Hand-over after the visit to the automation supplier.

They sell handling units to machine builders, who bolt them into small assembly and test machines. They want a compact four-axis SCARA robot arm for pick-and-place and light press-fitting. They expect to take 4,000 a year. It is a middle-priced product: cost matters, but a robot that misses its spot comes back.

What they need:
- Reach 400 mm, vertical stroke 150 mm, payload 3 kg including the gripper.
- Picking from 400 mm down to 160 mm from the shoulder axis, over 120° to either side of straight ahead.
- 500°/s at shoulder and elbow, reached within 0.3 s at full payload; 0.9 m/s vertically; 2,000°/s at the tool.
- Repeatability of ±0.02 mm in the plane.
- A downward press force of 100 N anywhere in the working area.
- No more than 16 kg, so that one fitter can place it. The foot must stand on 160 × 200 mm of table, leaving out cables and plugs behind it.

What it meets:
- The table has M8 threads on a 120 × 120 mm square.
- Grippers clamp on a round 16 mm shaft end, 30 mm long.
- Their controller stands apart. It has four servo outputs at 200 V, for 500 W of motors in all, and 24 V for auxiliaries. A power cable and a signal cable, each 9 mm thick, come to the back of the robot.
- Builders want 15 signal wires and three air lines (6, 6 and 4 mm) brought from the foot to the outer arm.

The load must not drop when power fails, and a fitter must be able to lower it by hand with only the 24 V on.

It runs two shifts in dry indoor halls; IP20 is enough. Positions must survive a night without power. Machine builders do their own servicing, so cables and boards have to be reachable without taking the arm apart.

Processes and suppliers are open.

# The design

**Decisions**

**1. What a loaded start asks of the joints.** 500°/s in 0.3 s is 29 rad/s². Stretched out, the shoulder turns about 1.2 kg m²: 3 kg at 400 mm gives 0.48, an estimated 5.6 kg of outer arm at 300 mm gives 0.5, and arm 1 and the rotor the rest. That takes 35 N m, or about 45 if the elbow starts too. The elbow then needs about 15. Pressing with 100 N tilts the shoulder by 40 N m.

**2. Links of 225 and 175 mm.** Folded to 141°, they bring the tool to 142 mm from the shoulder. A 250/150 split stops at 163 mm and misses the brief. With 200/200 the elbow swings 31% more payload inertia (0.2² against 0.175²).

**3. No lost motion at shoulder and elbow.** One arc minute of backlash is 0.12 mm at 400 mm, so ordinary planetary gears are out. Strain wave reducers of ratio 50 have cross roller bearings that carry the arms directly.
- Shoulder: 200 W, 0.64 N m × 50 × 75% = 24 N m rated, 56 peak.
- Elbow: 100 W, 12 N m rated, 34 peak.
- Both reach 5,000 rpm / 50 = 600°/s.

The elbow motor sits on its own axis. Moving its 0.5 kg to the base would save 0.025 kg m², 2% of the shoulder's load, and add a long belt.

**4. One shaft that lifts and turns.** A separate screw beside a splined shaft needs a second set of bearings and a moving bridge. A 16 mm ball screw spline with two driven nuts does both jobs and is also the tool end.
- Lift: 100 W through 36 and 44 teeth, lead 16. Force is 0.32 × 44/36 × 2π/0.016 × 85% = 130 N rated; speed is 1.09 m/s. Taking 3.3 kg to 0.9 m/s in a quarter of the stroke needs 68 N, plus the nut's inertia, within the 390 N peak.
- Turn: 100 W through two belts, 64/20 × 57/16 = 11.4, for 3.3 N m rated, 9.8 peak and 2,630°/s. A 3 kg load 60 mm off centre needs 3.8 N m to reach 2,000°/s in 0.1 s. One belt stage would need a 182-tooth pulley, 174 mm across, in an arm less than 120 mm wide.

**5. Packing three motors into arm 2.** The intermediate shaft runs in two 6001 bearings, 27 mm apart. The lower one sees 400 × 41/27 = 607 N at the peak; (5,400/607)³ million turns is 23,500 h at 500 rpm. Slots in its holder and in both motor plates tension the three belts. The spline pulley has no upper flange, so its endless belt can drop past the surrounding tower.

**6. Castings sized by stiffness.** Arm 1 is a trough 36 mm deep with a 6 mm deck, 4 mm walls and slanted ribs against twist. Pressing with 100 N, 340 mm out, bends it to only about 10 MPa. The base is 102 mm wide, which just clears the M8 washers, and swells to 110 mm under the shoulder flange. Two 6 mm pin holes put an exchanged robot back in place.

**7. Cables around the joints.** The bundle is about 23 mm thick and both arm axes are taken by motor shafts. It therefore arches in a conduit from the back of the base to the top of arm 2, on the elbow axis. Glands and cable ties at both ends keep pull off the plugs. In the base are a 12-pole strip for the motor phases, an earth bar with one clamp per conductor, and a board making 5 V for the encoders. A lithium cell keeps their turn counts overnight.

**8. Power failure.** The lift motor has a 24 V spring-applied brake that holds 150 N at the shaft, against 33 N of shaft and payload. A button on arm 2 releases it.

**Making, at 4,000 a year**

- Base and arm 2 frame: A356, gravity die cast for their thick walls, heat treated, milled.
- Arm 1 and bearing holder: A380, pressure die cast with draft, seats milled.
- Cover: ABS, injection moulded with a slot down its back for the harness.
- Plates and brackets: steel, laser cut, bent where needed.
- Flanges, carrier, shaft, collars: turned. Pulleys: turned from toothed aluminium bar, which needs no tooth cutting.
- Bought: motors with absolute encoders, reducers, ball screw spline, belts, bearings, seals, conduit, connectors.

**Assembly and service**

1. Join shoulder flange, reducer and motor; lower them into the base.
2. Fit earth screws, tie bracket and board plate in the base.
3. Screw arm 1 on from above, then the elbow reducer, frame and elbow motor.
4. Fit the spline nut with its pulley and belt, the intermediate shaft, and the carrier with the screw nut. Run the shaft up from below.
5. Lower the lift and roll motors into their belts. Tension the holder first, then the motors.
6. Fit the user plate, harness, connector plate and bottom plate; test the earth; lower the cover.

For service the cover slides up the conduit. The connector plate draws off on cable loops and exposes cell, board and plugs.

**Check against the brief**

- Reach 400 mm, stroke 150 mm: met; the collars leave 2 mm above and 8 mm below the stroke.
- Working area: met, 142 to 400 mm and ±132°. With both joints near their limits the same way, arm 2 swings into the conduit behind the base. So once the shoulder is past 90°, the buyer's controller must hold the elbow to 120° the same way, a limit still to be set. That keeps arm 2 over 20 mm from the conduit where it rises from the base, and costs only spots more than 137° from straight ahead.
- Speeds: met, 600°/s, 1.09 m/s and 2,630°/s.
- 3 kg, up to speed in 0.3 s: met on estimated masses, 45 of 56 N m. The rated 24 N m allows such ramps for only about a quarter of the time, so two-shift duty is to be worked out from the buyer's cycle, then tested.
- Repeatability: to be tested.
- Press force 100 N: met by the drive, 130 N rated; deflection under it is to be tested.
- Mass: met, 14 of 16 kg. Foot: met, 140 × 178 mm on 160 × 200.
- Table, tool end, 500 W, two cables, 15 wires, three air lines: met, with M8 holes on 120 × 120 mm, a 16 × 30 mm end, 200 + 3 × 100 W, two glands, and a 15-pin socket and 6, 6 and 4 mm ports at both ends.
- Load held without power: not met. The roll axis has no brake. The load's 0.08 N m could wind the shaft down against friction and the shorted motor. Before release the roll motor needs a brake like the lift motor's. Its 32 mm would bring the motor's top to 401 mm above the table, and the user plate's underside is at 389.5. So the cover must become about 32 mm taller, with the user plate raised under it, and the leads in arm 2 must be laid anew.
- Lowering by hand on 24 V: met; the button feeds the brake's 5 W coil.
- Positions kept overnight: met. The cell holds about 2.4 Ah, so even a drain of 10 mA by the turn counters would leave it over a week; when to change it must be worked out from their backup current.
- IP20: to be tested.
- Service access: met, behind six screws in the connector plate and six in the cover.
- Cost: not costed; quotes for 4,000 a year are needed first.

Open before release:
- The second roll belt pulls 400 N at the motor's peak, against 300 N allowed continuously. The controller must cap the joint at 7 N m, which still covers the 3.8 needed.
- The ten elbow screws in the frame have no washers: under the smallest head face that ISO 4762 allows, 5.07 mm, 4.4 kN on 11.1 mm² is 396 MPa, against about 380 that the casting bears. They need 6 mm washers like arm 1's, in wider and deeper counterbores, so that the heads stay below the elbow motor's flange.
- The conduit's shape over the whole working area is still to be tested, as is its leads' bending life.

Nor do I accept the stop bolts as they are: they back up the controller's limits. They don't survive a full-speed, full-load hit, and the arm could then strike someone. Before release, stops and buffers at both joints must be sized for such a hit and tested, and must still leave the whole working area free.

None of the changes needed before release is in the model yet: it still has no roll brake, elbow limit, roll torque cap or washers on those ten screws, and it keeps the lower cover and user plate, and the stop bolts that don't survive such a hit.

design.py (build123d, millimetres) builds the pieces and their assembly, and ends with product, the parts list, where each made piece names the folder of its shop programs. Its other words: bodies: what moves as one, the first standing still; joins: how the copies of a body hold; joints: a tree, each at 0 in the pose drawn; flexible: thin and springy; couples: gears, screws, belts and cables; cables: drawn only; order: each copy with the way it comes from, and how far; show: about six seconds of the product at work; stands: false if it is held, hung or bolted down; mounted: what a wall, door or bench holds; set: formed after fitting; yearly: how many are made in a year; spec: the ratings, loads, sizes and flows of such a product; drives: what moves each axis; tools: tool points with their payload; unit: two parts of one bought reducer or screw. Part 1 of 4:

FILE: design.py
"""Four-axis SCARA robot: 400 mm reach, 150 mm stroke, 3 kg payload."""

import functools
import math
from typing import NamedTuple

from build123d import *


UP, DOWN = (0, 0, 1), (0, 0, -1)
ON_FLOOR = (Align.CENTER, Align.CENTER, Align.MIN)
PITCH = {3: 0.5, 4: 0.7, 8: 1.25}
CLEARANCE = {3: 3.4, 4: 4.5, 8: 9}
DRILL_POINT = 140
LEAD_IN, EDGE_BREAK, MOUTH_BREAK = 0.4, 0.5, 0.3
STOCK, ARM1_STOCK, CORE_DRAFT = 1.2, 0.6, 1  # on the machined faces of the gravity and the pressure die castings
COVER_WALL = 2.5


class Holes(NamedTuple):
    """A pattern of like holes: their mouths, and the way into the metal."""

    name: str
    spots: list
    way: tuple
    d: float
    depth: float
    blind: bool = False
    tap: float = 0
    thread: float = 0
    counterbore: tuple = ()
    countersink: float = 0
    reamed: bool = False


def ring(radius, angles, z, centre=(0, 0)):
    return [(centre[0] + radius * math.cos(math.radians(a)), centre[1] + radius * math.sin(math.radians(a)), z) for a in angles]


def evenly(count, start=0):
    return [start + 360 * k / count for k in range(count)]


def both_sides(spots, z):
    return [(x, side * y, z) for x, y in spots for side in (1, -1)]


def level(spots, z):
    return [(x, y, z) for x, y, *_ in spots]


def lean(height, degrees):
    return height * math.tan(math.radians(degrees))


def bearing(start, end):
    return math.degrees(math.atan2(end[1] - start[1], end[0] - start[0]))


def tapped(name, size, spots, way, grip):
    """Blind threads for screws that go in by grip."""
    thread = round(grip + 1.5 * PITCH[size] + 0.2, 1)
    return Holes(name, spots, way, round(size - PITCH[size] + 0.04, 1), round(thread + 1.5 * PITCH[size] + 0.2, 1), True, size, thread)


def tapped_through(name, size, spots, way, depth):
    return Holes(name, spots, way, round(size - PITCH[size] + 0.04, 1), depth, False, size, depth)


def clear(name, size, spots, way, depth, **more):
    return Holes(name, spots, way, CLEARANCE[size], depth, **more)


def deburred(holes):
    """The same holes with their mouths broken, for a hand can meet them."""
    return holes._replace(countersink=max(holes.d, holes.tap, *holes.counterbore[:1]) + 2 * MOUTH_BREAK)


# ---------------------------------------------------------------- axes
ARM_1, ARM_2, STROKE = 225, 175, 150
J1_RANGE, J2_RANGE, J4_RANGE = 132, 141, 360
J1_ANGLE, J2_ANGLE = -44.5, 138
RATIO, LEAD = 50, 16


# ---------------------------------------------------------------- bought drives, to catalogue sizes
class Motor(NamedTuple):
    side: float
    corner: float
    length: float
    cap: float
    flange: float
    pilot: float
    circle: float
    screws: tuple
    shaft: float
    shaft_length: float
    drum: float
    pilot_height: float
    oil_seal: float = 0
    brake: float = 0


class Reducer(NamedTuple):
    outside: float
    pilot: float
    length: float
    outer_circle: float
    inner_circle: float
    wave: float
    ring: float
    hub: float


MOTOR_200 = Motor(60, 77, 60, 22, 6, 50, 70, (45, 135, 225, 315), 14, 30, 30, 3, oil_seal=24)
MOTOR_100 = Motor(40, 54, 52, 17, 4, 30, 46, (45, 225), 8, 25, 20, 2.5)
SEALED_MOTOR, BRAKE_MOTOR = MOTOR_100._replace(oil_seal=16), MOTOR_100._replace(brake=32)
SHAFT_FLAT, SOCKET, OIL_SEAL_T, LIP_GRIP = 0.5, (7, 12, 12), 5, 0.2
SIZE_20 = Reducer(90, 70, 33.5, 84, 62, 49, 20, 26)
SIZE_17 = Reducer(80, 60, 32.5, 74, 54, 42, 21, 20)
FLEX_FLANGE, HUB_LENGTH, SET_SCREW_Z, PLAIN_LEAD = 2.5, 7, -2.5, 4
CORD, GROOVE_WIDTH, GROOVE_DEPTH = 1.5, 2, 1.15  # O-rings
THIN_CORD, THIN_GROOVE_WIDTH, THIN_GROOVE_DEPTH = 1, 1.3, 0.75  # on the J1 motor's face, between its pilot and the reducer's screws
J1_MOTOR_SEAL, J1_SPLINE_SEAL, J1_ARM_SEAL = 52, 52, 74
J2_MOTOR_SEAL, J2_FLANGE_SEAL, J2_SPLINE_SEAL, J2_ARM_SEAL = 33, 41, 45, 64
J1_OUTER = [q + a for q in evenly(4, 45) for a in (-18, 0, 18)]
J1_INNER = evenly(16, 11.25)
J2_LONG = [q + a for q in evenly(4) for a in (-15, 15)]
J2_SHORT = evenly(4)
J2_INNER = [q + a for q in (0, 180) for a in (-67.5, -22.5, 0, 22.5, 67.5)]
SHAFT_D, SHAFT_BORE, SHAFT_LENGTH, SHAFT_END, TOOL_END = 16, 11, 330, 150, 30
NUT_END, NUT_RING, NUT_FLANGE, NUT_FLANGE_T, NUT_RING_LENGTH, NUT_CIRCLE = 32, 42, 58, 6, 14, 50
NUT_SCREWS, PULLEY_SCREWS, PULLEY_CIRCLE = evenly(6, 30), evenly(6), 25
SPLINE_NUT, SCREW_NUT = (46, 6), (44, 7.5)  # length, and how far the end stands out of the flange
SPLINE_TRACKS, TRACK_R = evenly(4, 45), 1.2
BEARING_BORE, BEARING_D, BEARING_T, INNER_RING_D = 12, 28, 8, 17.1  # 6001: 5,400 N dynamic, against 600 from belts that are tensioned for the motor's peak: 24,000 h at a mean 500 rpm


# ---------------------------------------------------------------- belt drives, all 3GT
BELT_PITCH, PITCH_LINE, BELT_BACK = 3, 0.38, 1.2
TOOTH_DEPTH, TOOTH_NOSE_R, TOOTH_FLANK_R, TOOTH_ROOT_R, TOOTH_PLAY = 1.14, 0.85, 1.52, 0.25, 0.03  # the 3GT tooth, and its play in a pulley's groove


class Pulley(NamedTuple):
    teeth: int

    @property
    def pitch_r(self):
        return self.teeth * BELT_PITCH / math.tau

    @property
    def tip_r(self):
        return round(self.pitch_r - PITCH_LINE, 2)

    @property
    def clear_r(self):
        """A radius outside the teeth, which the lathe leaves as the bar has them."""
        return self.tip_r + 0.3


class Belt(NamedTuple):
    """An endless belt on two pulleys; low is the height of its lower edge."""

    small: Pulley
    large: Pulley
    teeth: int
    width: float
    low: float

    @property
    def span(self):
        free = self.teeth * BELT_PITCH - math.pi * (self.small.pitch_r + self.large.pitch_r)
        return (free + math.sqrt(free**2 - 8 * (self.large.pitch_r - self.small.pitch_r) ** 2)) / 4


# Pull at the motor's rated and peak torque: 19 and 56 N, 34 and 100 N, 134 and 400 N; a width of 9 may pull 180 N all the time, and one of 15 pulls 300
LIFT_BELT = Belt(Pulley(36), Pulley(44), 81, 9, 258.5)
MOTOR_BELT = Belt(Pulley(20), Pulley(64), 75, 9, 284.5)
ROLL_BELT = Belt(Pulley(16), Pulley(57), 116, 15, 238.5)
RIM_T, RIM_CHAMFER, SCREW_RIM, SPLINE_RIM, IDLER_RIM, PINION_RIM = 1, 0.35, (38, 45), (48, 57), (54, 64), (11, 17)  # pulley flanges: bore, outside
KEY, KEY_LENGTH, KEY_SEAT, KEYWAY = 4, 10, 2.5, 1.8  # DIN 6885 A, for a shaft of 12


# ---------------------------------------------------------------- base
BASE_HALF, BASE_BACK, BASE_TOP, COLUMN_BACK, SWELL_R, SWELL = 51, -131, 160, 5, 55, (126, 150)
BASE_WALL, BASE_FRONT_WALL, BASE_REAR_WALL, BASE_ROOF = 9, 4.3, 8.5, 10
FOOT_HALF, FOOT_FRONT, FOOT_T, FOOT_R = 70, 46, 10, 8
FOOT_HOLES = clear("table bolts M8 on 120 x 120 and 135 x 120", 8, both_sides([(30, 60), (-90, 60), (-105, 60)], 0), UP, FOOT_T + 0.5)
FOOT_SPOTS = Holes("spot faces for ISO 7089 washers", level(FOOT_HOLES.spots, FOOT_T + 1), DOWN, 17, 2)
FOOT_DOWELS = Holes("locating pins ISO 8734", [(15, 62, 0), (-120, 62, 0)], UP, 6, FOOT_T + 0.5, reamed=True)  # they set an exchanged robot where the old one stood
FOOT_MOUTHS = [deburred(Holes("upper mouths", level(holes.spots, z), DOWN, holes.d, 1)) for holes, z in (
    (FOOT_HOLES, FOOT_SPOTS.spots[0][2] - FOOT_SPOTS.depth), (FOOT_DOWELS, FOOT_T + lean(FOOT_HALF - FOOT_DOWELS.spots[0][1], CORE_DRAFT)))]
WINDOW_HALF, WINDOW_Z = 35, (12, 144)
J1_BORE, J1_FLANGE_D, J1_FLANGE_CIRCLE, J1_FLANGE_T, J1_RIM_TOP, J1_SEAT = 84, 107, 97.4, 14, 168, 169.5
J1_MOTOR_FACE = J1_SEAT - J1_FLANGE_T
CONDUIT_D, CONDUIT_X, CONDUIT_THREAD, CONDUIT_PITCH, CONDUIT_BORE, FITTING_HEIGHT = 34.5, -106, 32, 1.5, 26, 31
STOP_RADIUS = 69
J1_SPARE_STOP, J2_STOP, J2_SPARE_STOP = 22, 23, 39  # a further bolt in a spare hole limits that side of J1 to 110 degrees, or of J2 to 125
BOTTOM_T, BOTTOM_RECESS, BOTTOM_INSET, BOTTOM_PLAY, BOTTOM_EARS = 3, 4, 3.5, 0.8, [(-22, 47.5), (-72, 47.5)]
SHEET = 3
J1_BORE_DEPTH, CONDUIT_CORE, CONDUIT_TAPPED = BASE_ROOF + 0.5, CONDUIT_THREAD - CONDUIT_PITCH, BASE_TOP - WINDOW_Z[1] + 1
J1_FLANGE_TAPS = tapped("J1 flange", 4, ring(J1_FLANGE_CIRCLE / 2, evenly(6), BASE_TOP), DOWN, 8.2)
J1_DOWEL = Holes("dowel", ring(J1_FLANGE_CIRCLE / 2, [30], BASE_TOP), DOWN, 3, 6, True, reamed=True)
J1_STOP_TAPS = tapped_through("J1 stops", 8, ring(STOP_RADIUS, (149, -149), BASE_TOP), DOWN, BASE_ROOF + 2)
BASE_USER_TAPS = deburred(tapped("user fixings", 4, both_sides([(-95, 37)], BASE_TOP), DOWN, 6))
BOTTOM_TAPS = tapped("bottom plate", 3, both_sides(BOTTOM_EARS, BOTTOM_RECESS), UP, 5)
BASE_EARTH_TAPS = tapped("earth", 4, both_sides([(-60, 16)], BASE_TOP - BASE_ROOF), UP, 5.9)
# Behind each conduit fitting the harness is tied to a bracket. Its sizes count from the bundle's axis and from the face that it is screwed to
TIE_WAY, TIE_SHEET, TIE_FACE, TIE_SCREWS, TIE_HALF, TIE_END = 10, 2, 11.2, (31, 5), 10, 36
TIE, TIE_DROP, TIE_TONGUE, TIE_NECK = (4.8, 1.2), 11, 17, 10  # the tie's width and thickness, and its depth; the tongue's length, and its width in the notches


def tie_screws(centre, way, z):
    reach, half = TIE_SCREWS
    return ring(half, (way + 90, way - 90), z, ring(reach, [way], z, centre)[0])


BASE_TIE_TAPS = tapped("tie bracket", 3, tie_screws((CONDUIT_X, 0), TIE_WAY, BASE_TOP - BASE_ROOF), UP, 6)
PANEL_SCREWS = [(side * 41, z) for z in (17, 83, 148) for side in (1, -1)]
PANEL_TAPS = tapped("connector plate", 4, [(BASE_BACK, y, z) for y, z in PANEL_SCREWS], (1, 0, 0), 5)
PANEL_HALF, PANEL_Z = 50, (2, 159)
GLANDS, GLAND_THREAD = [(0, 31), (0, 68)], 20
PANEL_AIR, PORT_THREAD, PANEL_SOCKET, PANEL_EARTH = [(26, 130), (26, 108), (0, 96)], 12, (-17, 112), (24, 24)
DSUB_CUT, DSUB_POSTS, DSUB_FLANGE, DSUB_NOSE = (28, 11.2), 33.3, (39.2, 12.5, 1), (24.6, 7.9, 6.2)  # D-sub to IEC 60807-3, shell size A, mounted from outside
BOARD_WALL = Plane((0, BASE_WALL - BASE_HALF, 0), x_dir=(-1, 0, 0), z_dir=(0, 1, -lean(1, CORE_DRAFT)))
BOARD_PLATE_SCREWS = [(u, v) for u in (59, 114) for v in (19, 142)]
BOARD_PLATE_T, BOARD_PLATE_MARGIN, SIDE_SUNK = 4, 4, 0.52
BOARD_STOP, BOARD_STOP_R, BOARD_STOP_PLAY, BOARD_GUIDE = (72, 110), 4, 0.3, 14  # a ledge above the board plate, and a guide in front of it
SIDE_HOLES = [clear("board plate", 4, [tuple(BOARD_WALL.from_local_coords((u, v, -BASE_WALL - lean(v, CORE_DRAFT))))], tuple(BOARD_WALL.z_dir), BASE_WALL + 3, countersink=10) for u, v in BOARD_PLATE_SCREWS]
BOARD_T, STANDOFF, STANDOFF_D = 1.6, 10, 4.2
RESOLVER_BOARD, RESOLVER_BOARD_AT, BOARD_INSET = (62, 66), (86.5, 103), 4.5
CLIP_AT, CELL_D, CELL_LENGTH, CLIP_FLOOR, CLIP_FOOT = (86.5, 59), 14.5, 50, 6.5, 2.5
STRIP_AT, STRIP, STRIP_FOOT, STRIP_SCREWS = (86.5, 31), (58, 16, 12), 3, 50
POLES, POLE_PITCH, POLE_ROWS, POLE_DEPTH = 12, 3.5, 8, 2  # three for each motor
EARTH_BAR_AT, EARTH_BAR_WIDTH, WAYS, WAY_PITCH = (86.5, 45), 9, 8, 5  # a clamp for each earth conductor

# ---------------------------------------------------------------- arm 1
ARM1_Z, ARM1_HALF, SHOULDER_R, SHOULDER_Z, ARM1_EDGE = (174, 210), 43.5, 48.5, 170, 1.2
ARM1_WALL, ARM1_DECK, RIB, POCKET_R, POCKET_FILLET, DRAFT = 4, 6, 3, 1.5, 0.8, 1  # the deck's thickness
RECESS_R, RECESS_Z, CROSS_RIB = 40.9, 188, (2.6, 4, 1)  # the rib's width, height and edge radius
ARM1_RIBS = [((191, 16), (151, 42)), ((146, 42), (119, 0)), ((97, 42), (69, 0))]
EJECTOR_PADS, EJECTOR_R, EJECTOR_MARK = [(148, 38.5), (97, 38.5), (186, 38.5), (119, 0)], 3.5, (2.2, 0.4)
J1_FLEX_SEAT = J1_SEAT + SIZE_20.length
J2_FLEX_SEAT = RECESS_Z + 7
J2_SEAT = J2_FLEX_SEAT + SIZE_17.length
ELBOW_STOP_RADIUS, STOP_BOSS_R = 58, 7
SHOULDER_HOLES = deburred(clear("shoulder reducer", 3, ring(SIZE_20.outer_circle / 2, J1_OUTER, ARM1_Z[1]), DOWN, ARM1_Z[1] - J1_FLEX_SEAT, counterbore=(6.5, 3.6)))
SHOULDER_JACKS = deburred(tapped_through("jacking holes", 3, ring(SIZE_20.outer_circle / 2, evenly(4), ARM1_Z[1]), DOWN, ARM1_Z[1] - J1_FLEX_SEAT))
ELBOW_HOLES = clear("elbow reducer", 3, ring(SIZE_17.outer_circle / 2, J2_LONG + J2_SHORT, RECESS_Z, (ARM_1, 0)), UP, J2_FLEX_SEAT - RECESS_Z)
ELBOW_JACKS = tapped_through("jacking holes", 4, ring(SIZE_17.outer_circle / 2, evenly(4, 57), RECESS_Z, (ARM_1, 0)), UP, J2_FLEX_SEAT - RECESS_Z)
ARM1_STOP_TAPS = deburred(tapped("J1 stops", 8, ring(STOP_RADIUS, (0, J1_SPARE_STOP, -J1_SPARE_STOP), SHOULDER_Z), UP, 10))
STOP_RIB = ((STOP_RADIUS, 0), (61, 42))  # it ties a spare stop's boss to the middle one and the wall
ELBOW_STOP_TAP = tapped("J2 stop", 8, [(ARM_1 - ELBOW_STOP_RADIUS, 0, ARM1_Z[1])], DOWN, 10)

# ---------------------------------------------------------------- arm 2
PLAN_HALF, PLAN_WIDEST, PLAN_NOSE, NOSE_R, HAUNCH_R = 58, 40, 180, 43, 130
SKIRT_Z, LEDGE_Z, COVER_TOP, LEDGE, COVER_EDGE = 220, 258, 395, 3, 5
SKIRT_BACK, SPINE_BACK, SKIRT_DRAFT, COVER_DRAFT, SPINE_LEAN = -50, -46, 2, 1.5, 4.4
SLOPE_X, SLOPE, HEEL_R, FLUTE_EDGE = 124, 49, 10, 1.5
COVER_ROOT, ROOF_ROUND = COVER_WALL / 2, 3.5  # the rounds where two walls meet, and inside the roof's edge
SHUT_OFF, SHUT_OFF_Z = 3, 240  # the mould shuts on the inside of the skirt's back, which leans so much about this height
TURRET_TOP, TURRET_R, TURRET_DRAFT = 420, 21, 2.3
FLUTES = [((137.5, 43), 8, 12.5), ((-22, 38), 8, 11)]  # centre, radius at the ledge and at the top; a screw's head lies flat inside the round at the foot
COVER_SCREWS, TOP_SCREWS = [(137.5, 40), (-21, 35.3)], [(103, 24)]
SLOT_HALF, TOP_WINDOW, TOP_WINDOW_R = (11, 14), (20, 98, 29.5), 26.5
FRAME_GAP, FRAME_FLOOR, FRAME_RIM, FRAME_WALL, FRAME_BACK = 3, 228, 244, 6.5, -47.5
DOME_R, DOME_Z, DOME_BLEND = 44, 212, 3
DOME_SHOULDER, DOME_TOP, DOME_BORE, DOME_LEAD_IN = 231, 238, 44, 0.8  # the lead-in lets an O-ring pass
DOME_ROOM = SIZE_17.outside + 1.4  # machined, for the reducer's outer ring turns in it
SNOUT, SNOUT_Z, SNOUT_BORE = (37, 25, 21), (207, 195), 34
SPLINE_SEAT, TOWER_TOP, TOWER_R, TOWER_ARC = 226, 271.5, (30, 35), (-98, 96)
CARRIER_D, CARRIER_T, CARRIER_CIRCLE, CARRIER_PILOT, CARRIER_PILOT_DEPTH, CARRIER_BORE, NUT_PILOT = 75, 7, 68, 61, 2.5, 40, 3
J3_PLATE_Z, J4_PLATE_Z, PLATE_T, POST_R, SLOT_TRAVEL = 269.5, 296, 4, 4.3, 3
SHAFT_AT, LIFT_WAY, ROLL_WAY, MOTOR_WAY = (ARM_2, 0), 173, 172, 252  # each belt's direction from its large pulley
J3_MOTOR, IDLER = ring(LIFT_BELT.span, [LIFT_WAY], 0, SHAFT_AT)[0][:2], ring(ROLL_BELT.span, [ROLL_WAY], 0, SHAFT_AT)[0][:2]
J4_MOTOR = ring(MOTOR_BELT.span, [MOTOR_WAY], 0, IDLER)[0][:2]
J3_POSTS, J4_POSTS = [(110, 37), (128, -24), (102, -18)], [(12, -38), (74, -40), (75, -26)]
HOLDER_Z, HOLDER_T, HOLDER_FOOT, HOLDER_R = 256, 35, 4, 17.5
HOLDER_REACH, HOLDER_EARS = 38, (30, 136, 316)  # its screws lie clear of pulley, belts and motors, where a straight key reaches them
HOLDER_POSTS = ring(HOLDER_REACH, HOLDER_EARS, HOLDER_Z, IDLER)
ARM_BOARD, ARM_BOARD_AT, ARM_BOARD_Z, ARM_BOARD_HOLES = (40, 22), (103, -34), 281, [(-16, -6), (16, -6)]
BOARD_POSTS = [(ARM_BOARD_AT[0] + x, ARM_BOARD_AT[1] + y) for x, y in ARM_BOARD_HOLES]
J2_FLANGE_D, J2_FLANGE_T, J2_SPIGOT, SPACER_D, SPACER_LENGTH = 63, 8, 5.5, 7, 38
J2_MOTOR_FACE = DOME_TOP + J2_FLANGE_T
BOSS_TOP = LEDGE_Z - COVER_WALL
ELBOW_SPLINE_HOLES = clear("elbow reducer", 3, ring(SIZE_17.inner_circle / 2, J2_INNER, DOME_TOP), DOWN, DOME_TOP - J2_SEAT, counterbore=(6, 3.2))
J2_FLANGE_TAPS = tapped_through("J2 motor flange", 4, ring(SIZE_17.inner_circle / 2, (90, 270), DOME_TOP), DOWN, DOME_TOP - J2_SEAT)
SPLINE_TAPS = tapped("spline nut", 3, ring(NUT_CIRCLE / 2, NUT_SCREWS, SPLINE_SEAT, SHAFT_AT), DOWN, 8)
CARRIER_TAPS = tapped("nut carrier", 4, ring(CARRIER_CIRCLE / 2, evenly(4), TOWER_TOP, SHAFT_AT), DOWN, 7)
J3_PLATE_TAPS = tapped("J3 motor plate", 4, level(J3_POSTS, J3_PLATE_Z), DOWN, 7.2)
J4_PLATE_TAPS = tapped("J4 motor plate", 4, level(J4_POSTS, J4_PLATE_Z), DOWN, 7.2)
HOLDER_TAPS = tapped("bearing holder", 4, HOLDER_POSTS, DOWN, 7.2)
ARM_BOARD_TAPS = tapped("arm board", 3, level(BOARD_POSTS, ARM_BOARD_Z), DOWN, 4.4)
COVER_TAPS = tapped("cover", 4, both_sides(COVER_SCREWS, BOSS_TOP), DOWN, 7.5)
FRAME_EARTH_TAPS = tapped("earth", 4, both_sides([(0, 41)], BOSS_TOP), DOWN, 5.9)
ARM2_STOP_TAPS = tapped_through("J2 stops", 8, ring(ELBOW_STOP_RADIUS, (J2_STOP, -J2_STOP, J2_SPARE_STOP, -J2_SPARE_STOP), SKIRT_Z), UP, 12)
TOOL_TAPS = tapped_through("user fixings", 4, both_sides([(100, 42), (150, 35)], 214), UP, FRAME_FLOOR - 214)
USER_Z = COVER_TOP - COVER_WALL  # upper face of the user plate
LEG_OUT, LEG_HALF, LEG_END, LEG_SCREW_Z, LEG_SCREW_Y, BEND_R = -42.8, 19, 245, 251, 12, 3
LEG = Plane((LEG_OUT, 0, LEDGE_Z), x_dir=(0, 1, 0), z_dir=(1, 0, -lean(1, SPINE_LEAN)))  # outer face of the plate's leg
BACK_WALL = 5
TONGUE_HALF, TONGUE_OUT, TONGUE_T = 8, -49, 4.5  # the frame's back, which fills the cover's slot up to the ledge
LEG_TAPS = tapped_through("user plate", 4, [tuple(LEG.from_local_coords((y, LEG_SCREW_Z - LEDGE_Z, SHEET))) for y in (LEG_SCREW_Y, -LEG_SCREW_Y)], tuple(LEG.z_dir), 6.5)
USER_FRONT, USER_HALF, USER_R = 109, 33, 28
LAMP_AT, LAMP_THREAD, BUTTON_AT, TOP_SOCKET, TOP_EARTH = (43, 0), 16, (57, -22), (54, 22.5), (27, -22)
TOP_AIR = [(87, -12), (85, 12), (66, 0)]
COLLAR_D, COLLAR_T, COLLAR_SLIT, COLLAR_SCREW_X, COLLAR_SEAT = 30, 10, 1.5, 11.4, 4.5
PAD_D, PAD_T = 3, 2
BUNDLE_TURN, TIE_STANDOFF = 80, 12  # how the bundle is turned in arm 2, and what takes its tie bracket past the fitting's nut
TIE_STANDOFF_HOLES = Holes("tie bracket", tie_screws((0, 0), BUNDLE_TURN - TIE_WAY, 0), DOWN, STANDOFF_D, SHEET, reamed=True)


# ---------------------------------------------------------------- features that many pieces share
def turned(profile):
    """The solid of an (r, z) outline about Z."""
    with BuildPart() as part:
        with BuildSketch(Plane.XZ):
            with BuildLine():
                Polyline(*profile, close=True)
            make_face()
        revolve(axis=Axis.Z)
    return part.part


def broken(outline, size=LEAD_IN):
    """An (r, z) outline in which each corner marked "c" is chamfered."""
    out = []
    for k, (r, z, *mark) in enumerate(outline):
        for other in (outline[k - 1], outline[(k + 1) % len(outline)]) if mark else ():
            step = size / math.hypot(other[0] - r, other[1] - z)
            out.append((r + (other[0] - r) * step, z + (other[1] - z) * step))
        out += [] if mark else [(r, z)]
    return out


def drill(*patterns):
    """Cuts patterns of holes into the piece that is being built."""
    for holes in patterns:
        r, over = (holes.tap or holes.d) / 2, 0 if holes.blind else 0.3
        outline = [(0, -0.3), (r, -0.3)]
        if holes.counterbore:
            seat_d, seat = holes.counterbore
            outline = [(0, -0.3), (seat_d / 2, -0.3), (seat_d / 2, seat), (r, seat)]
        if holes.countersink:
            mouth = outline[1][0]
            outline[1:2] = [(holes.countersink / 2 + 0.3, -0.3), (mouth, holes.countersink / 2 - mouth)]
        if holes.blind and holes.tap:
            outline += [(r, holes.thread), (holes.d / 2, holes.thread)]
            r = holes.d / 2
        outline += [(r, holes.depth + over), (0, holes.depth + over + holes.blind * lean(r, 90 - DRILL_POINT / 2))]
        tool = turned(outline)
        add([Plane(spot, z_dir=holes.way).location * tool for spot in holes.spots], mode=Mode.SUBTRACT)


def post(spot, radius, root, tip, draft=CORE_DRAFT):
    """A cast boss of that radius at its tip, which grows toward its root."""
    way = UP if tip > root else DOWN
    return Solid.make_cone(radius + lean(abs(tip - root), draft), radius, abs(tip - root), Plane((*spot[:2], root), z_dir=way))


def tube(inner, outer, z0, z1, centre=(0, 0)):
    return Pos(*centre) * turned([(inner, z0), (outer, z0), (outer, z1), (inner, z1)])


def seal_groove(bore, z, way, centre=(0, 0)):
    return tube(bore / 2 - 0.1, bore / 2 - 0.1 + GROOVE_WIDTH, z - way, z + way * GROOVE_DEPTH, centre)


def skin(*sections):
    """A drafted solid through (face, z) sections."""
    return Solid.make_loft([Pos(0, 0, z) * face.faces()[0].outer_wire() for face, z in sections], ruled=True)


def oblong(x0, x1, half, radius=0):
    with BuildSketch() as sketch:
        with Locations(((x0 + x1) / 2, 0)):
            RectangleRounded(x1 - x0, 2 * half, radius) if radius else Rectangle(x1 - x0, 2 * half)
    return sketch.sketch


def bar(start, end, width):
    with BuildSketch() as sketch:
        with Locations(Location(((start[0] + end[0]) / 2, (start[1] + end[1]) / 2, 0), bearing(start, end))):
            SlotCenterToCenter(math.dist(start[:2], end[:2]), width)
    return sketch.sketch


def web(start, end, width, root, tip, draft=2):
    """A cast rib of that width at its tip."""
    return skin((bar(start, end, width + 2 * lean(abs(tip - root), draft)), root), (bar(start, end, width), tip))


def hexagon(flats, z0, z1):
    with BuildPart() as part:
        with BuildSketch(Plane.XY.offset(z0)):
            RegularPolygon(flats / 2, 6, major_radius=False)
        extrude(amount=z1 - z0)
    return part.part


def bore(d, mouth, depth, centre=(0, 0), lead_in=LEAD_IN):
    """A machined seat with its lead-in; a negative depth goes down."""
    way = math.copysign(lead_in, depth)
    return Pos(*centre) * turned([(0, mouth), (d / 2 + lead_in, mouth), (d / 2, mouth + way), (d / 2, mouth + depth), (0, mouth + depth)])


# ---------------------------------------------------------------- base
def column(centre, half, back, corner=0):
    """Plan of the base: round in front, square behind."""
    with BuildSketch() as sketch:
        with BuildLine():
            Polyline((centre, half), (back, half), (back, -half), (centre, -half))
            ThreePointArc((centre, -half), (centre + half, 0), (centre, half))
        make_face()
        if corner:
            fillet(sketch.vertices().group_by(Axis.X)[0], corner)
    return sketch.sketch


def bottom_outline(grow=0):
    half = BASE_HALF - BOTTOM_INSET + grow
    with BuildSketch() as sketch:
        add(column(-COLUMN_BACK, half, BASE_BACK + BOTTOM_INSET - grow, 5))
        for x, y in BOTTOM_EARS:
            add(bar((x, -y), (x, y), 14 + 2 * grow))
    return sketch.sketch


@functools.cache
def base_skin():
    """The outside as cast: the foot, and the column, which swells into a round collar under the shoulder flange."""
    with BuildPart() as part:
        with BuildSketch(Plane.YZ.offset(BASE_BACK)):
            Polygon((-FOOT_HALF, -STOCK), (FOOT_HALF, -STOCK), (FOOT_HALF, FOOT_T), (0, FOOT_T + lean(FOOT_HALF, DRAFT)), (-FOOT_HALF, FOOT_T), align=None)
        extrude(amount=FOOT_FRONT - BASE_BACK + 5)
        with BuildSketch(Plane.XY.offset(-STOCK)) as plan:
            Polygon((BASE_BACK, -FOOT_HALF), (FOOT_FRONT, -FOOT_HALF), (FOOT_FRONT + lean(FOOT_HALF, DRAFT), 0), (FOOT_FRONT, FOOT_HALF), (BASE_BACK, FOOT_HALF), align=None)
            fillet([v for v in plan.vertices() if abs(v.Y) > 1], FOOT_R)
        extrude(amount=2 * FOOT_T, mode=Mode.INTERSECT)
        extrude(column(-COLUMN_BACK, BASE_HALF, BASE_BACK), BASE_TOP + STOCK, UP)
        with BuildSketch(Plane.XZ):
            with BuildLine():
                blend = Spline((BASE_HALF - COLUMN_BACK - 0.5, SWELL[0]), (SWELL_R, SWELL[1]), tangents=[(0, 1), (0, 1)])
                Polyline(blend @ 1, (SWELL_R, BASE_TOP + STOCK), (0, BASE_TOP + STOCK), (0, SWELL[0]), blend @ 0)
            make_face()
        revolve(axis=Axis.Z)
    return part.part


@functools.cache
def base_rooms():
    """What the three cores form: the inside from below, the two holes from above, the window from behind."""
    roof = BASE_TOP - BASE_ROOF
    plan = lambda z: column(BASE_WALL - BASE_FRONT_WALL - COLUMN_BACK, BASE_HALF - BASE_WALL - lean(z, CORE_DRAFT), BASE_BACK + BASE_REAR_WALL + lean(z, CORE_DRAFT), 2)
    with BuildPart() as inside:
        add(skin((plan(-2), -2), (plan(roof), roof)))
        fillet(inside.edges().group_by(Axis.Z)[-1], 1.8)
        extrude(Pos(0, 0, -2) * bottom_outline(BOTTOM_PLAY), BOTTOM_RECESS + 2, UP)
        front, top = BOARD_PLATE_SCREWS[0][0] - BOARD_PLATE_MARGIN, BOARD_PLATE_SCREWS[-1][1] + BOARD_PLATE_MARGIN
        ledge = [tuple(BOARD_WALL.from_local_coords((u, top + BOARD_STOP_PLAY, 0))) for u in BOARD_STOP]
        guide = tuple(BOARD_WALL.from_local_coords((front - BOARD_STOP_PLAY - BOARD_STOP_R, top - BOARD_GUIDE, BOARD_PLATE_T / 2)))
        add([web(*ledge, 2 * BOARD_STOP_R, roof + 1, ledge[0][2]), post(guide, BOARD_STOP_R, roof + 1, guide[2])], mode=Mode.SUBTRACT)
    with BuildPart() as above:
        r = J1_BORE / 2 - STOCK
        add(turned([(0, 134), (r - 4, 134), (r - 0.8, 142), (r - 0.1, roof), (r + 0.2, BASE_TOP + 2), (0, BASE_TOP + 2)]))
        add(post((CONDUIT_X, 0), CONDUIT_CORE / 2 - STOCK, BASE_TOP + 2, roof - 2, 3))
    behind = Plane((BASE_BACK, 0, 0), x_dir=UP, z_dir=(1, 0, 0)) * skin((oblong(WINDOW_Z[0] - 0.4, WINDOW_Z[1] + 0.4, WINDOW_HALF + 0.4, 5), -2), (oblong(*WINDOW_Z, WINDOW_HALF, 5), BASE_REAR_WALL + 3.5))
    return inside.part, above.part, behind


@functools.cache
def cast_base():
    with BuildPart() as part:
        add(base_skin())
        for room in base_rooms():
            add(room, mode=Mode.SUBTRACT)
    return part.part


def make_base():
    with BuildPart() as part:
        add(cast_base())
        split(bisect_by=Plane.XY, keep=Keep.TOP)
        split(bisect_by=Plane.XY.offset(BASE_TOP), keep=Keep.BOTTOM)
        for face in (0, -1):
            chamfer(part.faces().filter_by(Plane.XY).sort_by(Axis.Z)[face].outer_wire().edges(), EDGE_BREAK)
        add(bore(J1_BORE, BASE_TOP, -J1_BORE_DEPTH), mode=Mode.SUBTRACT)
        add(tube(0, CONDUIT_THREAD / 2, BASE_TOP - CONDUIT_TAPPED, BASE_TOP, (CONDUIT_X, 0)), mode=Mode.SUBTRACT)
        with Locations(*FOOT_SPOTS.spots):
            Cylinder(FOOT_SPOTS.d / 2, 2 * FOOT_SPOTS.depth, mode=Mode.SUBTRACT)
        drill(FOOT_HOLES, FOOT_DOWELS, *FOOT_MOUTHS, J1_FLANGE_TAPS, J1_DOWEL, J1_STOP_TAPS, BASE_USER_TAPS, BASE_EARTH_TAPS, BASE_TIE_TAPS, BOTTOM_TAPS, PANEL_TAPS, *SIDE_HOLES)
    return part.part


# ---------------------------------------------------------------- arm 1
def arm1_plan(z):
    less = lean(z - ARM1_Z[0], DRAFT)
    with BuildSketch() as sketch:
        add(bar((0, 0), (ARM_1, 0), 2 * (ARM1_HALF - less)))
        Circle(SHOULDER_R - less)
        fillet([v for v in sketch.vertices() if 0 < v.X < SHOULDER_R and abs(v.Y) > 1], 30 + less)
    return sketch.sketch


def arm1_pockets():
    """The open underside, between a middle rib, three pairs of slanted ones and those of the stops."""
    with BuildSketch() as sketch:
        add(oblong(0, ARM_1, ARM1_HALF - ARM1_WALL))
        Circle(SHOULDER_R + 0.5, mode=Mode.SUBTRACT)
        with Locations((ARM_1, 0)):
            Circle(RECESS_R + 2.2, mode=Mode.SUBTRACT)
        add(bar((0, 0), (ARM_1, 0), RIB), mode=Mode.SUBTRACT)
        for (x0, y0), (x1, y1) in (*ARM1_RIBS, STOP_RIB):
            for side in (1, -1):
                add(bar((x0, side * y0), (x1, side * y1), RIB), mode=Mode.SUBTRACT)
        with Locations(*{spot for spot in both_sides(EJECTOR_PADS, 0)}):
            Circle(EJECTOR_R, mode=Mode.SUBTRACT)
    wide = [offset(offset(face, -POCKET_R), POCKET_R) for face in sketch.faces() if face.area > 60]
    return [face for pocket in wide for face in pocket.faces()]


SHOULDER_PILOT_DEPTH, RELIEF_DEPTH = 4, 2.2
J1_SEAL_GRIP = 0.3  # the step is that much smaller than its O-ring, which so stays in it while the arm is lowered
J1_SEAL_STEP = J1_ARM_SEAL / 2 + CORD - J1_SEAL_GRIP  # a step, for no grooving cutter reaches so deep


@functools.cache
def cast_arm1():
    low, top = ARM1_Z
    with BuildPart() as part:
        add(skin((arm1_plan(low), low), (arm1_plan(top), top)))
        fillet(part.edges().group_by(Axis.Z)[-1] + part.edges().group_by(Axis.Z)[0], ARM1_EDGE)
        add(post((0, 0), SHOULDER_R - 0.3, low + 1, SHOULDER_Z, 2))
        for pocket in arm1_pockets():
            core = extrude(Pos(0, 0, low) * pocket, top - ARM1_DECK - low, UP, taper=DRAFT, mode=Mode.PRIVATE)
            add(core.fillet(POCKET_FILLET, core.edges().group_by(Axis.Z)[-1]), mode=Mode.SUBTRACT)
        add([post(spot, STOP_BOSS_R, top - 1, SHOULDER_Z, DRAFT) for spot in ARM1_STOP_TAPS.spots])
        add([post(spot, 2.3, SHOULDER_Z - 1, top - ARM1_DECK, 1.3) for spot in ARM1_STOP_TAPS.spots], mode=Mode.SUBTRACT)
        add(post(ELBOW_STOP_TAP.spots[0], STOP_BOSS_R - 0.5, top - 1, top - ELBOW_STOP_TAP.depth - 3, 2))
        add(post(ELBOW_STOP_TAP.spots[0], 2.3, top + 1, top - ELBOW_STOP_TAP.depth + 1, 2), mode=Mode.SUBTRACT)
        r, seat, relief = SIZE_20.outside / 2, J1_FLEX_SEAT - ARM1_STOCK, J1_SEAL_STEP - 1
        step = J1_FLEX_SEAT - SHOULDER_PILOT_DEPTH
        add(turned([(0, SHOULDER_Z - 1), (r + 0.8, SHOULDER_Z - 1), (r + 0.2, step - 1), (r - 0.35, step), (r - 0.45, seat), (relief, seat), (relief - 2, seat + RELIEF_DEPTH), (0, seat + RELIEF_DEPTH)]), mode=Mode.SUBTRACT)
        r, seat, relief = SIZE_17.outside / 2, J2_FLEX_SEAT + ARM1_STOCK, J2_ARM_SEAL / 2 - 3
        add(Pos(ARM_1, 0) * turned([(0, top + 1), (r - 0.3, top + 1), (r - 0.7, seat), (relief, seat), (relief - 1, seat - RELIEF_DEPTH), (0, seat - RELIEF_DEPTH)]), mode=Mode.SUBTRACT)
        add(post((ARM_1, 0), RECESS_R - 0.4, low - 1, RECESS_Z, 1.6), mode=Mode.SUBTRACT)
        fillet([e for e in part.edges().filter_by(GeomType.CIRCLE) if abs(e.center().Z - low) < 0.01 and e.is_closed and e.arc_center.X > ARM_1 - 1], ARM1_EDGE)
        add([post(spot, EJECTOR_MARK[0], low - 1, low + EJECTOR_MARK[1], 10) for spot in set(both_sides(EJECTOR_PADS, 0))], mode=Mode.SUBTRACT)
        for angle in (45, 135):
            rib = web(*ring(RECESS_R - 0.5, (angle, angle + 180), 0, (ARM_1, 0)), CROSS_RIB[0], RECESS_Z + 1, RECESS_Z - CROSS_RIB[1], 5)
            add(rib.fillet(CROSS_RIB[2], rib.edges().group_by(Axis.Z)[0]))
    return part.part


def make_arm1():
    with BuildPart() as part:
        add(cast_arm1())
        add(tube(0, SIZE_20.outside / 2, SHOULDER_Z, J1_FLEX_SEAT), mode=Mode.SUBTRACT)
        add(bore(SIZE_17.outside, ARM1_Z[1], J2_FLEX_SEAT - ARM1_Z[1], (ARM_1, 0)), mode=Mode.SUBTRACT)
        add(tube(0, J1_SEAL_STEP, SHOULDER_Z, J1_FLEX_SEAT + GROOVE_DEPTH), mode=Mode.SUBTRACT)
        add(seal_groove(J2_ARM_SEAL, J2_FLEX_SEAT, -1, (ARM_1, 0)), mode=Mode.SUBTRACT)
        drill(SHOULDER_HOLES, SHOULDER_JACKS, ELBOW_HOLES, ELBOW_JACKS, ARM1_STOP_TAPS, ELBOW_STOP_TAP)
    return part.part


# ---------------------------------------------------------------- arm 2
def boat(inset, back, corner=0):
    """Plan of arm 2, inset from the cover's ledge: a round nose, long flanks, haunches and a flat back."""
    reach = PLAN_NOSE - PLAN_WIDEST
    flank_r = (reach**2 + PLAN_HALF**2 - NOSE_R**2) / (2 * (PLAN_HALF - NOSE_R))
    turn = math.asin(reach / (flank_r - NOSE_R))
    nose = (PLAN_NOSE + (NOSE_R - inset) * math.sin(turn), (NOSE_R - inset) * math.cos(turn))
    widest = (PLAN_WIDEST, PLAN_HALF - inset)
    heel = (back, PLAN_HALF - HAUNCH_R + math.sqrt((HAUNCH_R - inset) ** 2 - (PLAN_WIDEST - back) ** 2))
    other = lambda p: (p[0], -p[1])
    with BuildSketch() as sketch:
        with BuildLine():
            Line(heel, other(heel))
            RadiusArc(other(heel), other(widest), inset - HAUNCH_R)
            RadiusArc(other(widest), other(nose), inset - flank_r)
            ThreePointArc(other(nose), (PLAN_NOSE + NOSE_R - inset, 0), nose)
            RadiusArc(nose, widest, inset - flank_r)
            RadiusArc(widest, heel, inset - HAUNCH_R)
        make_face()
        if corner:
            fillet(sketch.vertices().group_by(Axis.X)[0], corner)
    return sketch.sketch


def flute(foot, low, high):
    """The way for a cover screw and its driver, lofted through its foot, middle and top."""
    x, y, z = foot
    return Solid.make_loft([Wire.make_circle(low + (high - low) * t, Plane((x, y, z + (COVER_TOP + 1 - z) * t), x_dir=(0, y, 0), z_dir=UP)) for t in (0, 0.5, 1)])


def cover_body(wall):
    """The cover's outer body, or with a wall the room inside it."""
    steeper = lambda z: lean(z - SHUT_OFF_Z, SHUT_OFF - SKIRT_DRAFT) if wall else 0
    skirt = lambda z: (boat(wall + lean(z - LEDGE_Z, SKIRT_DRAFT), SKIRT_BACK + wall + lean(z - LEDGE_Z, SKIRT_DRAFT) + steeper(z), HEEL_R - wall), z)
    hood = lambda z: (boat(wall + LEDGE + lean(z - LEDGE_Z, COVER_DRAFT), SPINE_BACK + wall + lean(z - LEDGE_Z, SPINE_LEAN), HEEL_R - wall), z)
    slope = Plane((SLOPE_X, 0, COVER_TOP), z_dir=(math.sin(math.radians(SLOPE)), 0, math.cos(math.radians(SLOPE))))
    is_flute = lambda face: face.area > 1000 and any(math.dist((face.center().X, abs(face.center().Y)), centre) < high + wall for centre, _, high in FLUTES)
    with BuildPart() as lower:
        add(skin(skirt(SKIRT_Z - bool(wall)), skirt(LEDGE_Z - wall)))
        fillet(lower.edges().group_by(Axis.Z)[-1], COVER_ROOT if wall else 1.5)
        if wall:  # room for the frame's rear posts, which stand against the skirt
            add([post(spot, POST_R + 0.2, SKIRT_Z, BOSS_TOP) for spot in COVER_TAPS.spots[2:]])
    with BuildPart() as part:
        add(skin(hood(LEDGE_Z - 10), hood(COVER_TOP - wall)))
        split(bisect_by=slope.offset(-wall), keep=Keep.BOTTOM)
        fillet([e for e in part.edges() if e.bounding_box().min.Z > LEDGE_Z], ROOF_ROUND if wall else COVER_EDGE)
        for centre, low, high in FLUTES:
            for spot in both_sides([centre], LEDGE_Z - 11):
                add(flute(spot, low + wall - 11 * (high - low) / (COVER_TOP - LEDGE_Z), high + wall), mode=Mode.SUBTRACT)
        fillet([e for face in part.faces().filter_by(is_flute) for e in face.edges() if e.bounding_box().max.Z > LEDGE_Z], FLUTE_EDGE)
        add(lower.part)
        if not wall:
            fillet([e for ledge in part.faces().filter_by(Plane.XY) for wire in ledge.inner_wires() for e in wire.edges()], COVER_ROOT)
        add(post(SHAFT_AT, TURRET_R - wall, LEDGE_Z + 20, TURRET_TOP + bool(wall), TURRET_DRAFT))
        if not wall:
            fillet(part.edges(Select.NEW), COVER_ROOT)
    return part.part


@functools.cache
def cover_bodies():
    return cover_body(0), cover_body(COVER_WALL)


@functools.cache
def cover_openings():
    """The window for the user plate, the slot down the back and the screw holes."""
    def window(grow):
        with BuildSketch() as sketch:
            Circle(TOP_WINDOW_R + grow)
            add(oblong(TOP_WINDOW[0] - 10 - grow, TOP_WINDOW[1] + grow, TOP_WINDOW[2] + grow, 6 + grow))
        return sketch.sketch

    with BuildPart() as part:
        add(skin((window(0), USER_Z - 0.5), (window(0.2), COVER_TOP + 1)))
        add(skin((oblong(SKIRT_BACK - 10, SKIRT_BACK + 12, SLOT_HALF[0]), SKIRT_Z), (oblong(SKIRT_BACK - 10, -15, SLOT_HALF[1]), COVER_TOP + 1)))
        add([post(spot, CLEARANCE[4] / 2, LEDGE_Z + 1, BOSS_TOP - 0.5, 2) for spot in COVER_TAPS.spots])
        add([post(spot, CLEARANCE[3] / 2, COVER_TOP + 1, USER_Z - 0.5, 2) for spot in both_sides(TOP_SCREWS, 0)])
    return part.part


def make_cover():
    outside, room = cover_bodies()
    with BuildPart() as part:
        add(outside)
        add(room, mode=Mode.SUBTRACT)
        add(cover_openings(), mode=Mode.SUBTRACT)
    return part.part


def tower_plan(grow):
    inner, outer = TOWER_R[0] - grow, TOWER_R[1] + grow
    with BuildSketch() as sketch:
        with BuildLine():
            arc = CenterArc(SHAFT_AT, (inner + outer) / 2, TOWER_ARC[0], TOWER_ARC[1] - TOWER_ARC[0])
        SlotArc(arc, outer - inner)
    return sketch.sketch


def snout_plan(radius, tail):
    """The boss under the nose, faired toward the elbow."""
    with BuildSketch() as sketch:
        with BuildLine():
            front = CenterArc(SHAFT_AT, radius, -110, 220)
            Spline(front @ 1, (ARM_2 - tail, 0), front @ 0, tangents=[front % 1, front % 0])
        make_face()
    return sketch.sketch


DOME_PILOT_DEPTH, SNOUT_FLOOR, RIM_FALL = 2, SPLINE_SEAT - NUT_RING_LENGTH - 1, (146, 166)


def snout_pockets():
    """Core out the snout from above, between six ribs that carry the spline nut."""
    low = SNOUT_FLOOR + 2
    with BuildPart() as part:
        add(skin((snout_plan(23.7, 27), low), (snout_plan(28.2, 40), low + 5.5), (snout_plan(28.7, 58), FRAME_FLOOR + 1)))
        add([web(*[ring(r, [a], 0, SHAFT_AT)[0] for r in (20, 50)], 6.6, low - 1, FRAME_FLOOR + 2) for a in NUT_SCREWS], mode=Mode.SUBTRACT)
        add(post(CARRIER_TAPS.spots[2], 3.6, low, TOWER_TOP + STOCK), mode=Mode.SUBTRACT)
    return part.part


def dome_blend():
    """The round between the elbow dome and the underside, cut off where the tray ends."""
    foot, toe = (DOME_R - 0.2, SKIRT_Z - DOME_BLEND), (DOME_R - 0.2 + DOME_BLEND, SKIRT_Z + 0.05)
    edge = lambda z: (boat(FRAME_GAP + 0.2 + lean(SKIRT_Z - z, 2), FRAME_BACK + 0.2 + lean(SKIRT_Z - z, 2)), z)
    with BuildPart() as part:
        with BuildSketch(Plane.XZ):
            with BuildLine():
                RadiusArc(foot, toe, DOME_BLEND + 0.1)
                Polyline(toe, (DOME_R - 1, toe[1]), (DOME_R - 1, foot[1]), foot)
            make_face()
        revolve(axis=Axis.Z)
        add(skin(edge(DOME_Z), edge(SKIRT_Z + 1)), mode=Mode.INTERSECT)
    return part.part


def frame_rooms():
    """What the cores form: from below the room for the reducer and the stops' holes, from above the two bores."""
    r, ceiling = DOME_ROOM / 2 - STOCK, J2_SEAT - DOME_PILOT_DEPTH
    below = [turned([(0, DOME_Z - 1), (r + 0.1, DOME_Z - 1), (r - 0.2, ceiling - 1), (r - 0.8, ceiling), (SIZE_17.pilot / 2 - 1, ceiling), (SIZE_17.pilot / 2 - 1.1, J2_SEAT - STOCK), (0, J2_SEAT - STOCK)]),
             *[post(spot, 2.5, SKIRT_Z - 1, SKIRT_Z + ARM2_STOP_TAPS.depth + 1, 2) for spot in ARM2_STOP_TAPS.spots]]
    r = NUT_RING / 2 - STOCK
    above = [post((0, 0), DOME_BORE / 2 - STOCK - 0.3, DOME_TOP + 2, J2_SEAT - 2, 2),
             Pos(*SHAFT_AT) * turned([(0, SNOUT_Z[1] - 1), (SNOUT_BORE / 2, SNOUT_Z[1] - 1), (SNOUT_BORE / 2 + 0.5, SNOUT_FLOOR - STOCK), (r - 0.1, SNOUT_FLOOR - STOCK), (r + 0.3, FRAME_FLOOR + 1), (0, FRAME_FLOOR + 1)])]
    return below, above

@functools.cache
def cast_frame():
    """Parted at its underside: a ribbed tray with the elbow dome, the nut tower and posts for the motors."""
    tray = lambda z, wall, way: (boat(FRAME_GAP + wall + way * lean(z - SKIRT_Z, DRAFT), FRAME_BACK + wall + way * lean(z - SKIRT_Z, DRAFT)), z)
    root = FRAME_FLOOR - 1
    with BuildPart() as part:
        add(skin(tray(SKIRT_Z, 0, 1), tray(FRAME_RIM, 0, 1)))
        add(skin(tray(FRAME_FLOOR, FRAME_WALL + 1, -1), tray(FRAME_FLOOR + 1, FRAME_WALL, -1), tray(FRAME_RIM + 1, FRAME_WALL, -1)), mode=Mode.SUBTRACT)
        with BuildSketch(Plane.XZ):  # the rim falls away where the tower takes over
            Polygon((RIM_FALL[0], FRAME_RIM), (RIM_FALL[1], FRAME_FLOOR), (ARM_2 + 50, FRAME_FLOOR), (ARM_2 + 50, FRAME_RIM), align=None)
        extrude(amount=PLAN_HALF, both=True, mode=Mode.SUBTRACT)
        add(turned([(0, DOME_Z), (DOME_R - 0.3, DOME_Z), (DOME_R, SKIRT_Z), (DOME_R - 0.3, DOME_SHOULDER), (33, DOME_SHOULDER), (32, DOME_TOP + STOCK), (0, DOME_TOP + STOCK)]))
        add(dome_blend())
        add(web((-DOME_R + 1, 0), (FRAME_BACK + 1.5, 0), 2, SKIRT_Z + 1, DOME_Z + 1))  # zero mark
        back = lambda z: LEG.from_local_coords((0, 0, SHEET)).X + lean(z - LEG.from_local_coords((0, 0, SHEET)).Z, SPINE_LEAN)
        front = back(LEDGE_Z) + BACK_WALL
        for side in (1, -1):  # two lugs for the user plate's leg
            add(Pos(0, side * LEG_SCREW_Y) * skin((oblong(FRAME_BACK + 2, front + 1, 4.4), root), (oblong(FRAME_BACK + 2, front + 0.5, 4), FRAME_RIM)))
            add(Pos(0, side * LEG_SCREW_Y) * skin((oblong(back(FRAME_RIM), front + 0.5, 4), FRAME_RIM), (oblong(back(LEDGE_Z), front, 3.7), LEDGE_Z)))
        tongue = lambda z: (oblong(TONGUE_OUT + lean(z - SKIRT_Z, DRAFT), TONGUE_OUT + TONGUE_T + lean(LEDGE_Z - z, DRAFT), TONGUE_HALF + lean(FRAME_RIM - z, DRAFT), 1), z)
        add(skin(tongue(SKIRT_Z), tongue(LEDGE_Z)))
        add(skin((snout_plan(SNOUT[0], SNOUT[0] + 20), SKIRT_Z), (snout_plan(SNOUT[1], SNOUT[1] + 1), SNOUT_Z[0])))
        add(post(SHAFT_AT, SNOUT[2], SNOUT_Z[0] + 1, SNOUT_Z[1], 2))
        add(snout_pockets(), mode=Mode.SUBTRACT)
        add(skin((tower_plan(lean(TOWER_TOP - root, CORE_DRAFT)), root), (tower_plan(0), TOWER_TOP + STOCK)))
        add([post(spot, 3.6, root, TOWER_TOP + STOCK) for spot in CARRIER_TAPS.spots])
        for taps in (J3_PLATE_TAPS, J4_PLATE_TAPS, HOLDER_TAPS, COVER_TAPS, FRAME_EARTH_TAPS):
            add([post(spot, POST_R, SKIRT_Z, spot[2] + STOCK) for spot in taps.spots])
        add([post(spot, 3.4, root, spot[2] + STOCK) for spot in ARM_BOARD_TAPS.spots])
        add([post(spot, STOP_BOSS_R, root, SKIRT_Z + ARM2_STOP_TAPS.depth, 2) for spot in ARM2_STOP_TAPS.spots])
        add([web(*ARM2_STOP_TAPS.spots[side::2], STOP_BOSS_R + 2, root, SKIRT_Z + ARM2_STOP_TAPS.depth - 0.5) for side in (0, 1)])
        add([post(spot, 4.3, SKIRT_Z + 1, spot[2], 3) for spot in TOOL_TAPS.spots])
        add([web(spot, (spot[0], y), 4.5, root, FRAME_RIM - 0.5) for spot, y in RIM_TIES])
        add(web(*J4_POSTS[1:], 4, root, J4_PLATE_Z - 6, CORE_DRAFT))
        for start, end in FRAME_RIBS:
            add(web(start, end, 5, SKIRT_Z + 1, FRAME_RIM - 8))
        for room in frame_rooms():
            add(room, mode=Mode.SUBTRACT)
    return part.part


FRAME_RIBS = [((44, -10), HOLDER_POSTS[2]), ((44, 10), HOLDER_POSTS[0]), (HOLDER_POSTS[2], HOLDER_POSTS[0]), (HOLDER_POSTS[0], J3_POSTS[0]),
              (J3_POSTS[2], J3_POSTS[1]), (J3_POSTS[1], J3_POSTS[0]), (J3_POSTS[1], COVER_TAPS.spots[1])]
RIM_TIES = [(HOLDER_POSTS[0], 49), (HOLDER_POSTS[1], 50), (J3_POSTS[0], 47), (J4_POSTS[0], -47), (J4_POSTS[1], -50), (BOARD_POSTS[0], -49), (BOARD_POSTS[1], -46)]  # a post, and the y at which its web ends in the rim
SPLINE_SEAT_R, DOME_SEAT_R = NUT_FLANGE / 2 + 0.1, J2_FLANGE_D / 2 + 1


def make_frame():
    with BuildPart() as part:
        add(cast_frame())
        for taps in (J3_PLATE_TAPS, J4_PLATE_TAPS, HOLDER_TAPS, COVER_TAPS, FRAME_EARTH_TAPS, ARM_BOARD_TAPS):
            with Locations(*taps.spots):
                Cylinder(POST_R + 0.3, 2, align=ON_FLOOR, mode=Mode.SUBTRACT)
        add(tube(0, CARRIER_D / 2 + 1, TOWER_TOP, TOWER_TOP + 2, SHAFT_AT), mode=Mode.SUBTRACT)
        add(bore(CARRIER_PILOT, TOWER_TOP, -CARRIER_PILOT_DEPTH, SHAFT_AT), mode=Mode.SUBTRACT)
        add(tube(0, SPLINE_SEAT_R, SPLINE_SEAT, FRAME_FLOOR + 1, SHAFT_AT), mode=Mode.SUBTRACT)
        add(bore(NUT_RING, SPLINE_SEAT, SNOUT_FLOOR - SPLINE_SEAT, SHAFT_AT), mode=Mode.SUBTRACT)
        add(tube(0, DOME_SEAT_R, DOME_TOP, DOME_TOP + 2), mode=Mode.SUBTRACT)
        add(bore(DOME_BORE, DOME_TOP, J2_SEAT - DOME_TOP - 1, lead_in=DOME_LEAD_IN), mode=Mode.SUBTRACT)
        add(tube(0, DOME_ROOM / 2, DOME_Z, J2_SEAT - DOME_PILOT_DEPTH), mode=Mode.SUBTRACT)
        add(bore(SIZE_17.pilot, J2_SEAT - DOME_PILOT_DEPTH, DOME_PILOT_DEPTH), mode=Mode.SUBTRACT)
        drill(ELBOW_SPLINE_HOLES, J2_FLANGE_TAPS, SPLINE_TAPS, CARRIER_TAPS, J3_PLATE_TAPS, J4_PLATE_TAPS, HOLDER_TAPS, ARM_BOARD_TAPS, COVER_TAPS, FRAME_EARTH_TAPS, ARM2_STOP_TAPS, TOOL_TAPS, LEG_TAPS)
    return part.part


# ---------------------------------------------------------------- sheet pieces
BOTTOM_HOLES = clear("base", 3, level(BOTTOM_TAPS.spots, 0), UP, BOTTOM_T, countersink=6.8)


def make_bottom_plate():
    with BuildPart() as part:
        extrude(bottom_outline(), BOTTOM_T, UP)
        drill(BOTTOM_HOLES)
    return part.part


def socket_cutout(at, angle):
    return Location((*at, 0), angle) * oblong(-DSUB_CUT[0] / 2, DSUB_CUT[0] / 2, DSUB_CUT[1] / 2, 2)


def panel_blank():
    """The connector plate, with the base's y and z as its x and y."""
    with BuildSketch() as sketch:
        with Locations((0, sum(PANEL_Z) / 2)):
            RectangleRounded(2 * PANEL_HALF, PANEL_Z[1] - PANEL_Z[0], 2)
        for spots, d in ((PANEL_SCREWS, CLEARANCE[4]), (GLANDS, GLAND_THREAD + 0.4), (PANEL_AIR, PORT_THREAD + 0.3)):
            with Locations(*spots):
                Circle(d / 2, mode=Mode.SUBTRACT)
        add(socket_cutout(PANEL_SOCKET, 90), mode=Mode.SUBTRACT)
    return sketch.sketch


PANEL_STUD_HOLE = Holes("earth stud", level([PANEL_EARTH], SHEET), DOWN, 4, SHEET, reamed=True)
PANEL_POST_TAPS = tapped_through("jack posts", 3, ring(DSUB_POSTS / 2, (90, 270), 0, PANEL_SOCKET), UP, SHEET)


def make_connector_plate():
    with BuildPart() as part:
        extrude(panel_blank(), SHEET, UP)
        drill(PANEL_STUD_HOLE, PANEL_POST_TAPS)
    return part.part


RESOLVER_BOARD_HOLES = [(sx * (RESOLVER_BOARD[0] / 2 - BOARD_INSET), sy * (RESOLVER_BOARD[1] / 2 - BOARD_INSET)) for sx in (1, -1) for sy in (1, -1)]
STANDOFF_HOLES = Holes("standoffs", [(RESOLVER_BOARD_AT[0] + x, RESOLVER_BOARD_AT[1] + y, BOARD_PLATE_T) for x, y in RESOLVER_BOARD_HOLES], DOWN, STANDOFF_D, BOARD_PLATE_T, reamed=True)
BOARD_PLATE_TAPS = tapped_through("base", 4, level(BOARD_PLATE_SCREWS, BOARD_PLATE_T), DOWN, BOARD_PLATE_T)
STRIP_TAPS = tapped_through("terminal strip and earth bar", 3, [spot for at in (STRIP_AT, EARTH_BAR_AT) for spot in ring(STRIP_SCREWS / 2, (0, 180), BOARD_PLATE_T, at)], DOWN, BOARD_PLATE_T)
CLIP_TAP = tapped_through("cell clip", 3, level([CLIP_AT], BOARD_PLATE_T), DOWN, BOARD_PLATE_T)


def board_plate_blank():
    (u0, v0), (u1, v1) = BOARD_PLATE_SCREWS[0], BOARD_PLATE_SCREWS[-1]
    with BuildSketch() as sketch:
        with Locations(((u0 + u1) / 2, (v0 + v1) / 2)):
            RectangleRounded(u1 - u0 + 2 * BOARD_PLATE_MARGIN, v1 - v0 + 2 * BOARD_PLATE_MARGIN, 3)
    return sketch.sketch


def make_board_plate():
    with BuildPart() as part:
        extrude(board_plate_blank(), BOARD_PLATE_T, UP)
        drill(STANDOFF_HOLES, BOARD_PLATE_TAPS, STRIP_TAPS, CLIP_TAP)
    return part.part


LEG_BEND = 90 - SPINE_LEAN
LEG_CORNER = LEG_OUT + lean(USER_Z - LEDGE_Z, SPINE_LEAN)
LEG_TANGENT = LEG_CORNER + lean(BEND_R + SHEET, LEG_BEND / 2)
LEG_LENGTH = (USER_Z - LEDGE_Z) / math.cos(math.radians(SPINE_LEAN)) - (LEG_TANGENT - LEG_CORNER) + LEDGE_Z - LEG_END
TOP_TAPS = tapped_through("cover", 3, both_sides(TOP_SCREWS, 0), DOWN, SHEET)
TOP_STUD_HOLE = PANEL_STUD_HOLE._replace(spots=level([TOP_EARTH], 0))
TOP_POST_TAPS = tapped_through("jack posts", 3, ring(DSUB_POSTS / 2, (0, 180), 0, TOP_SOCKET), DOWN, SHEET)
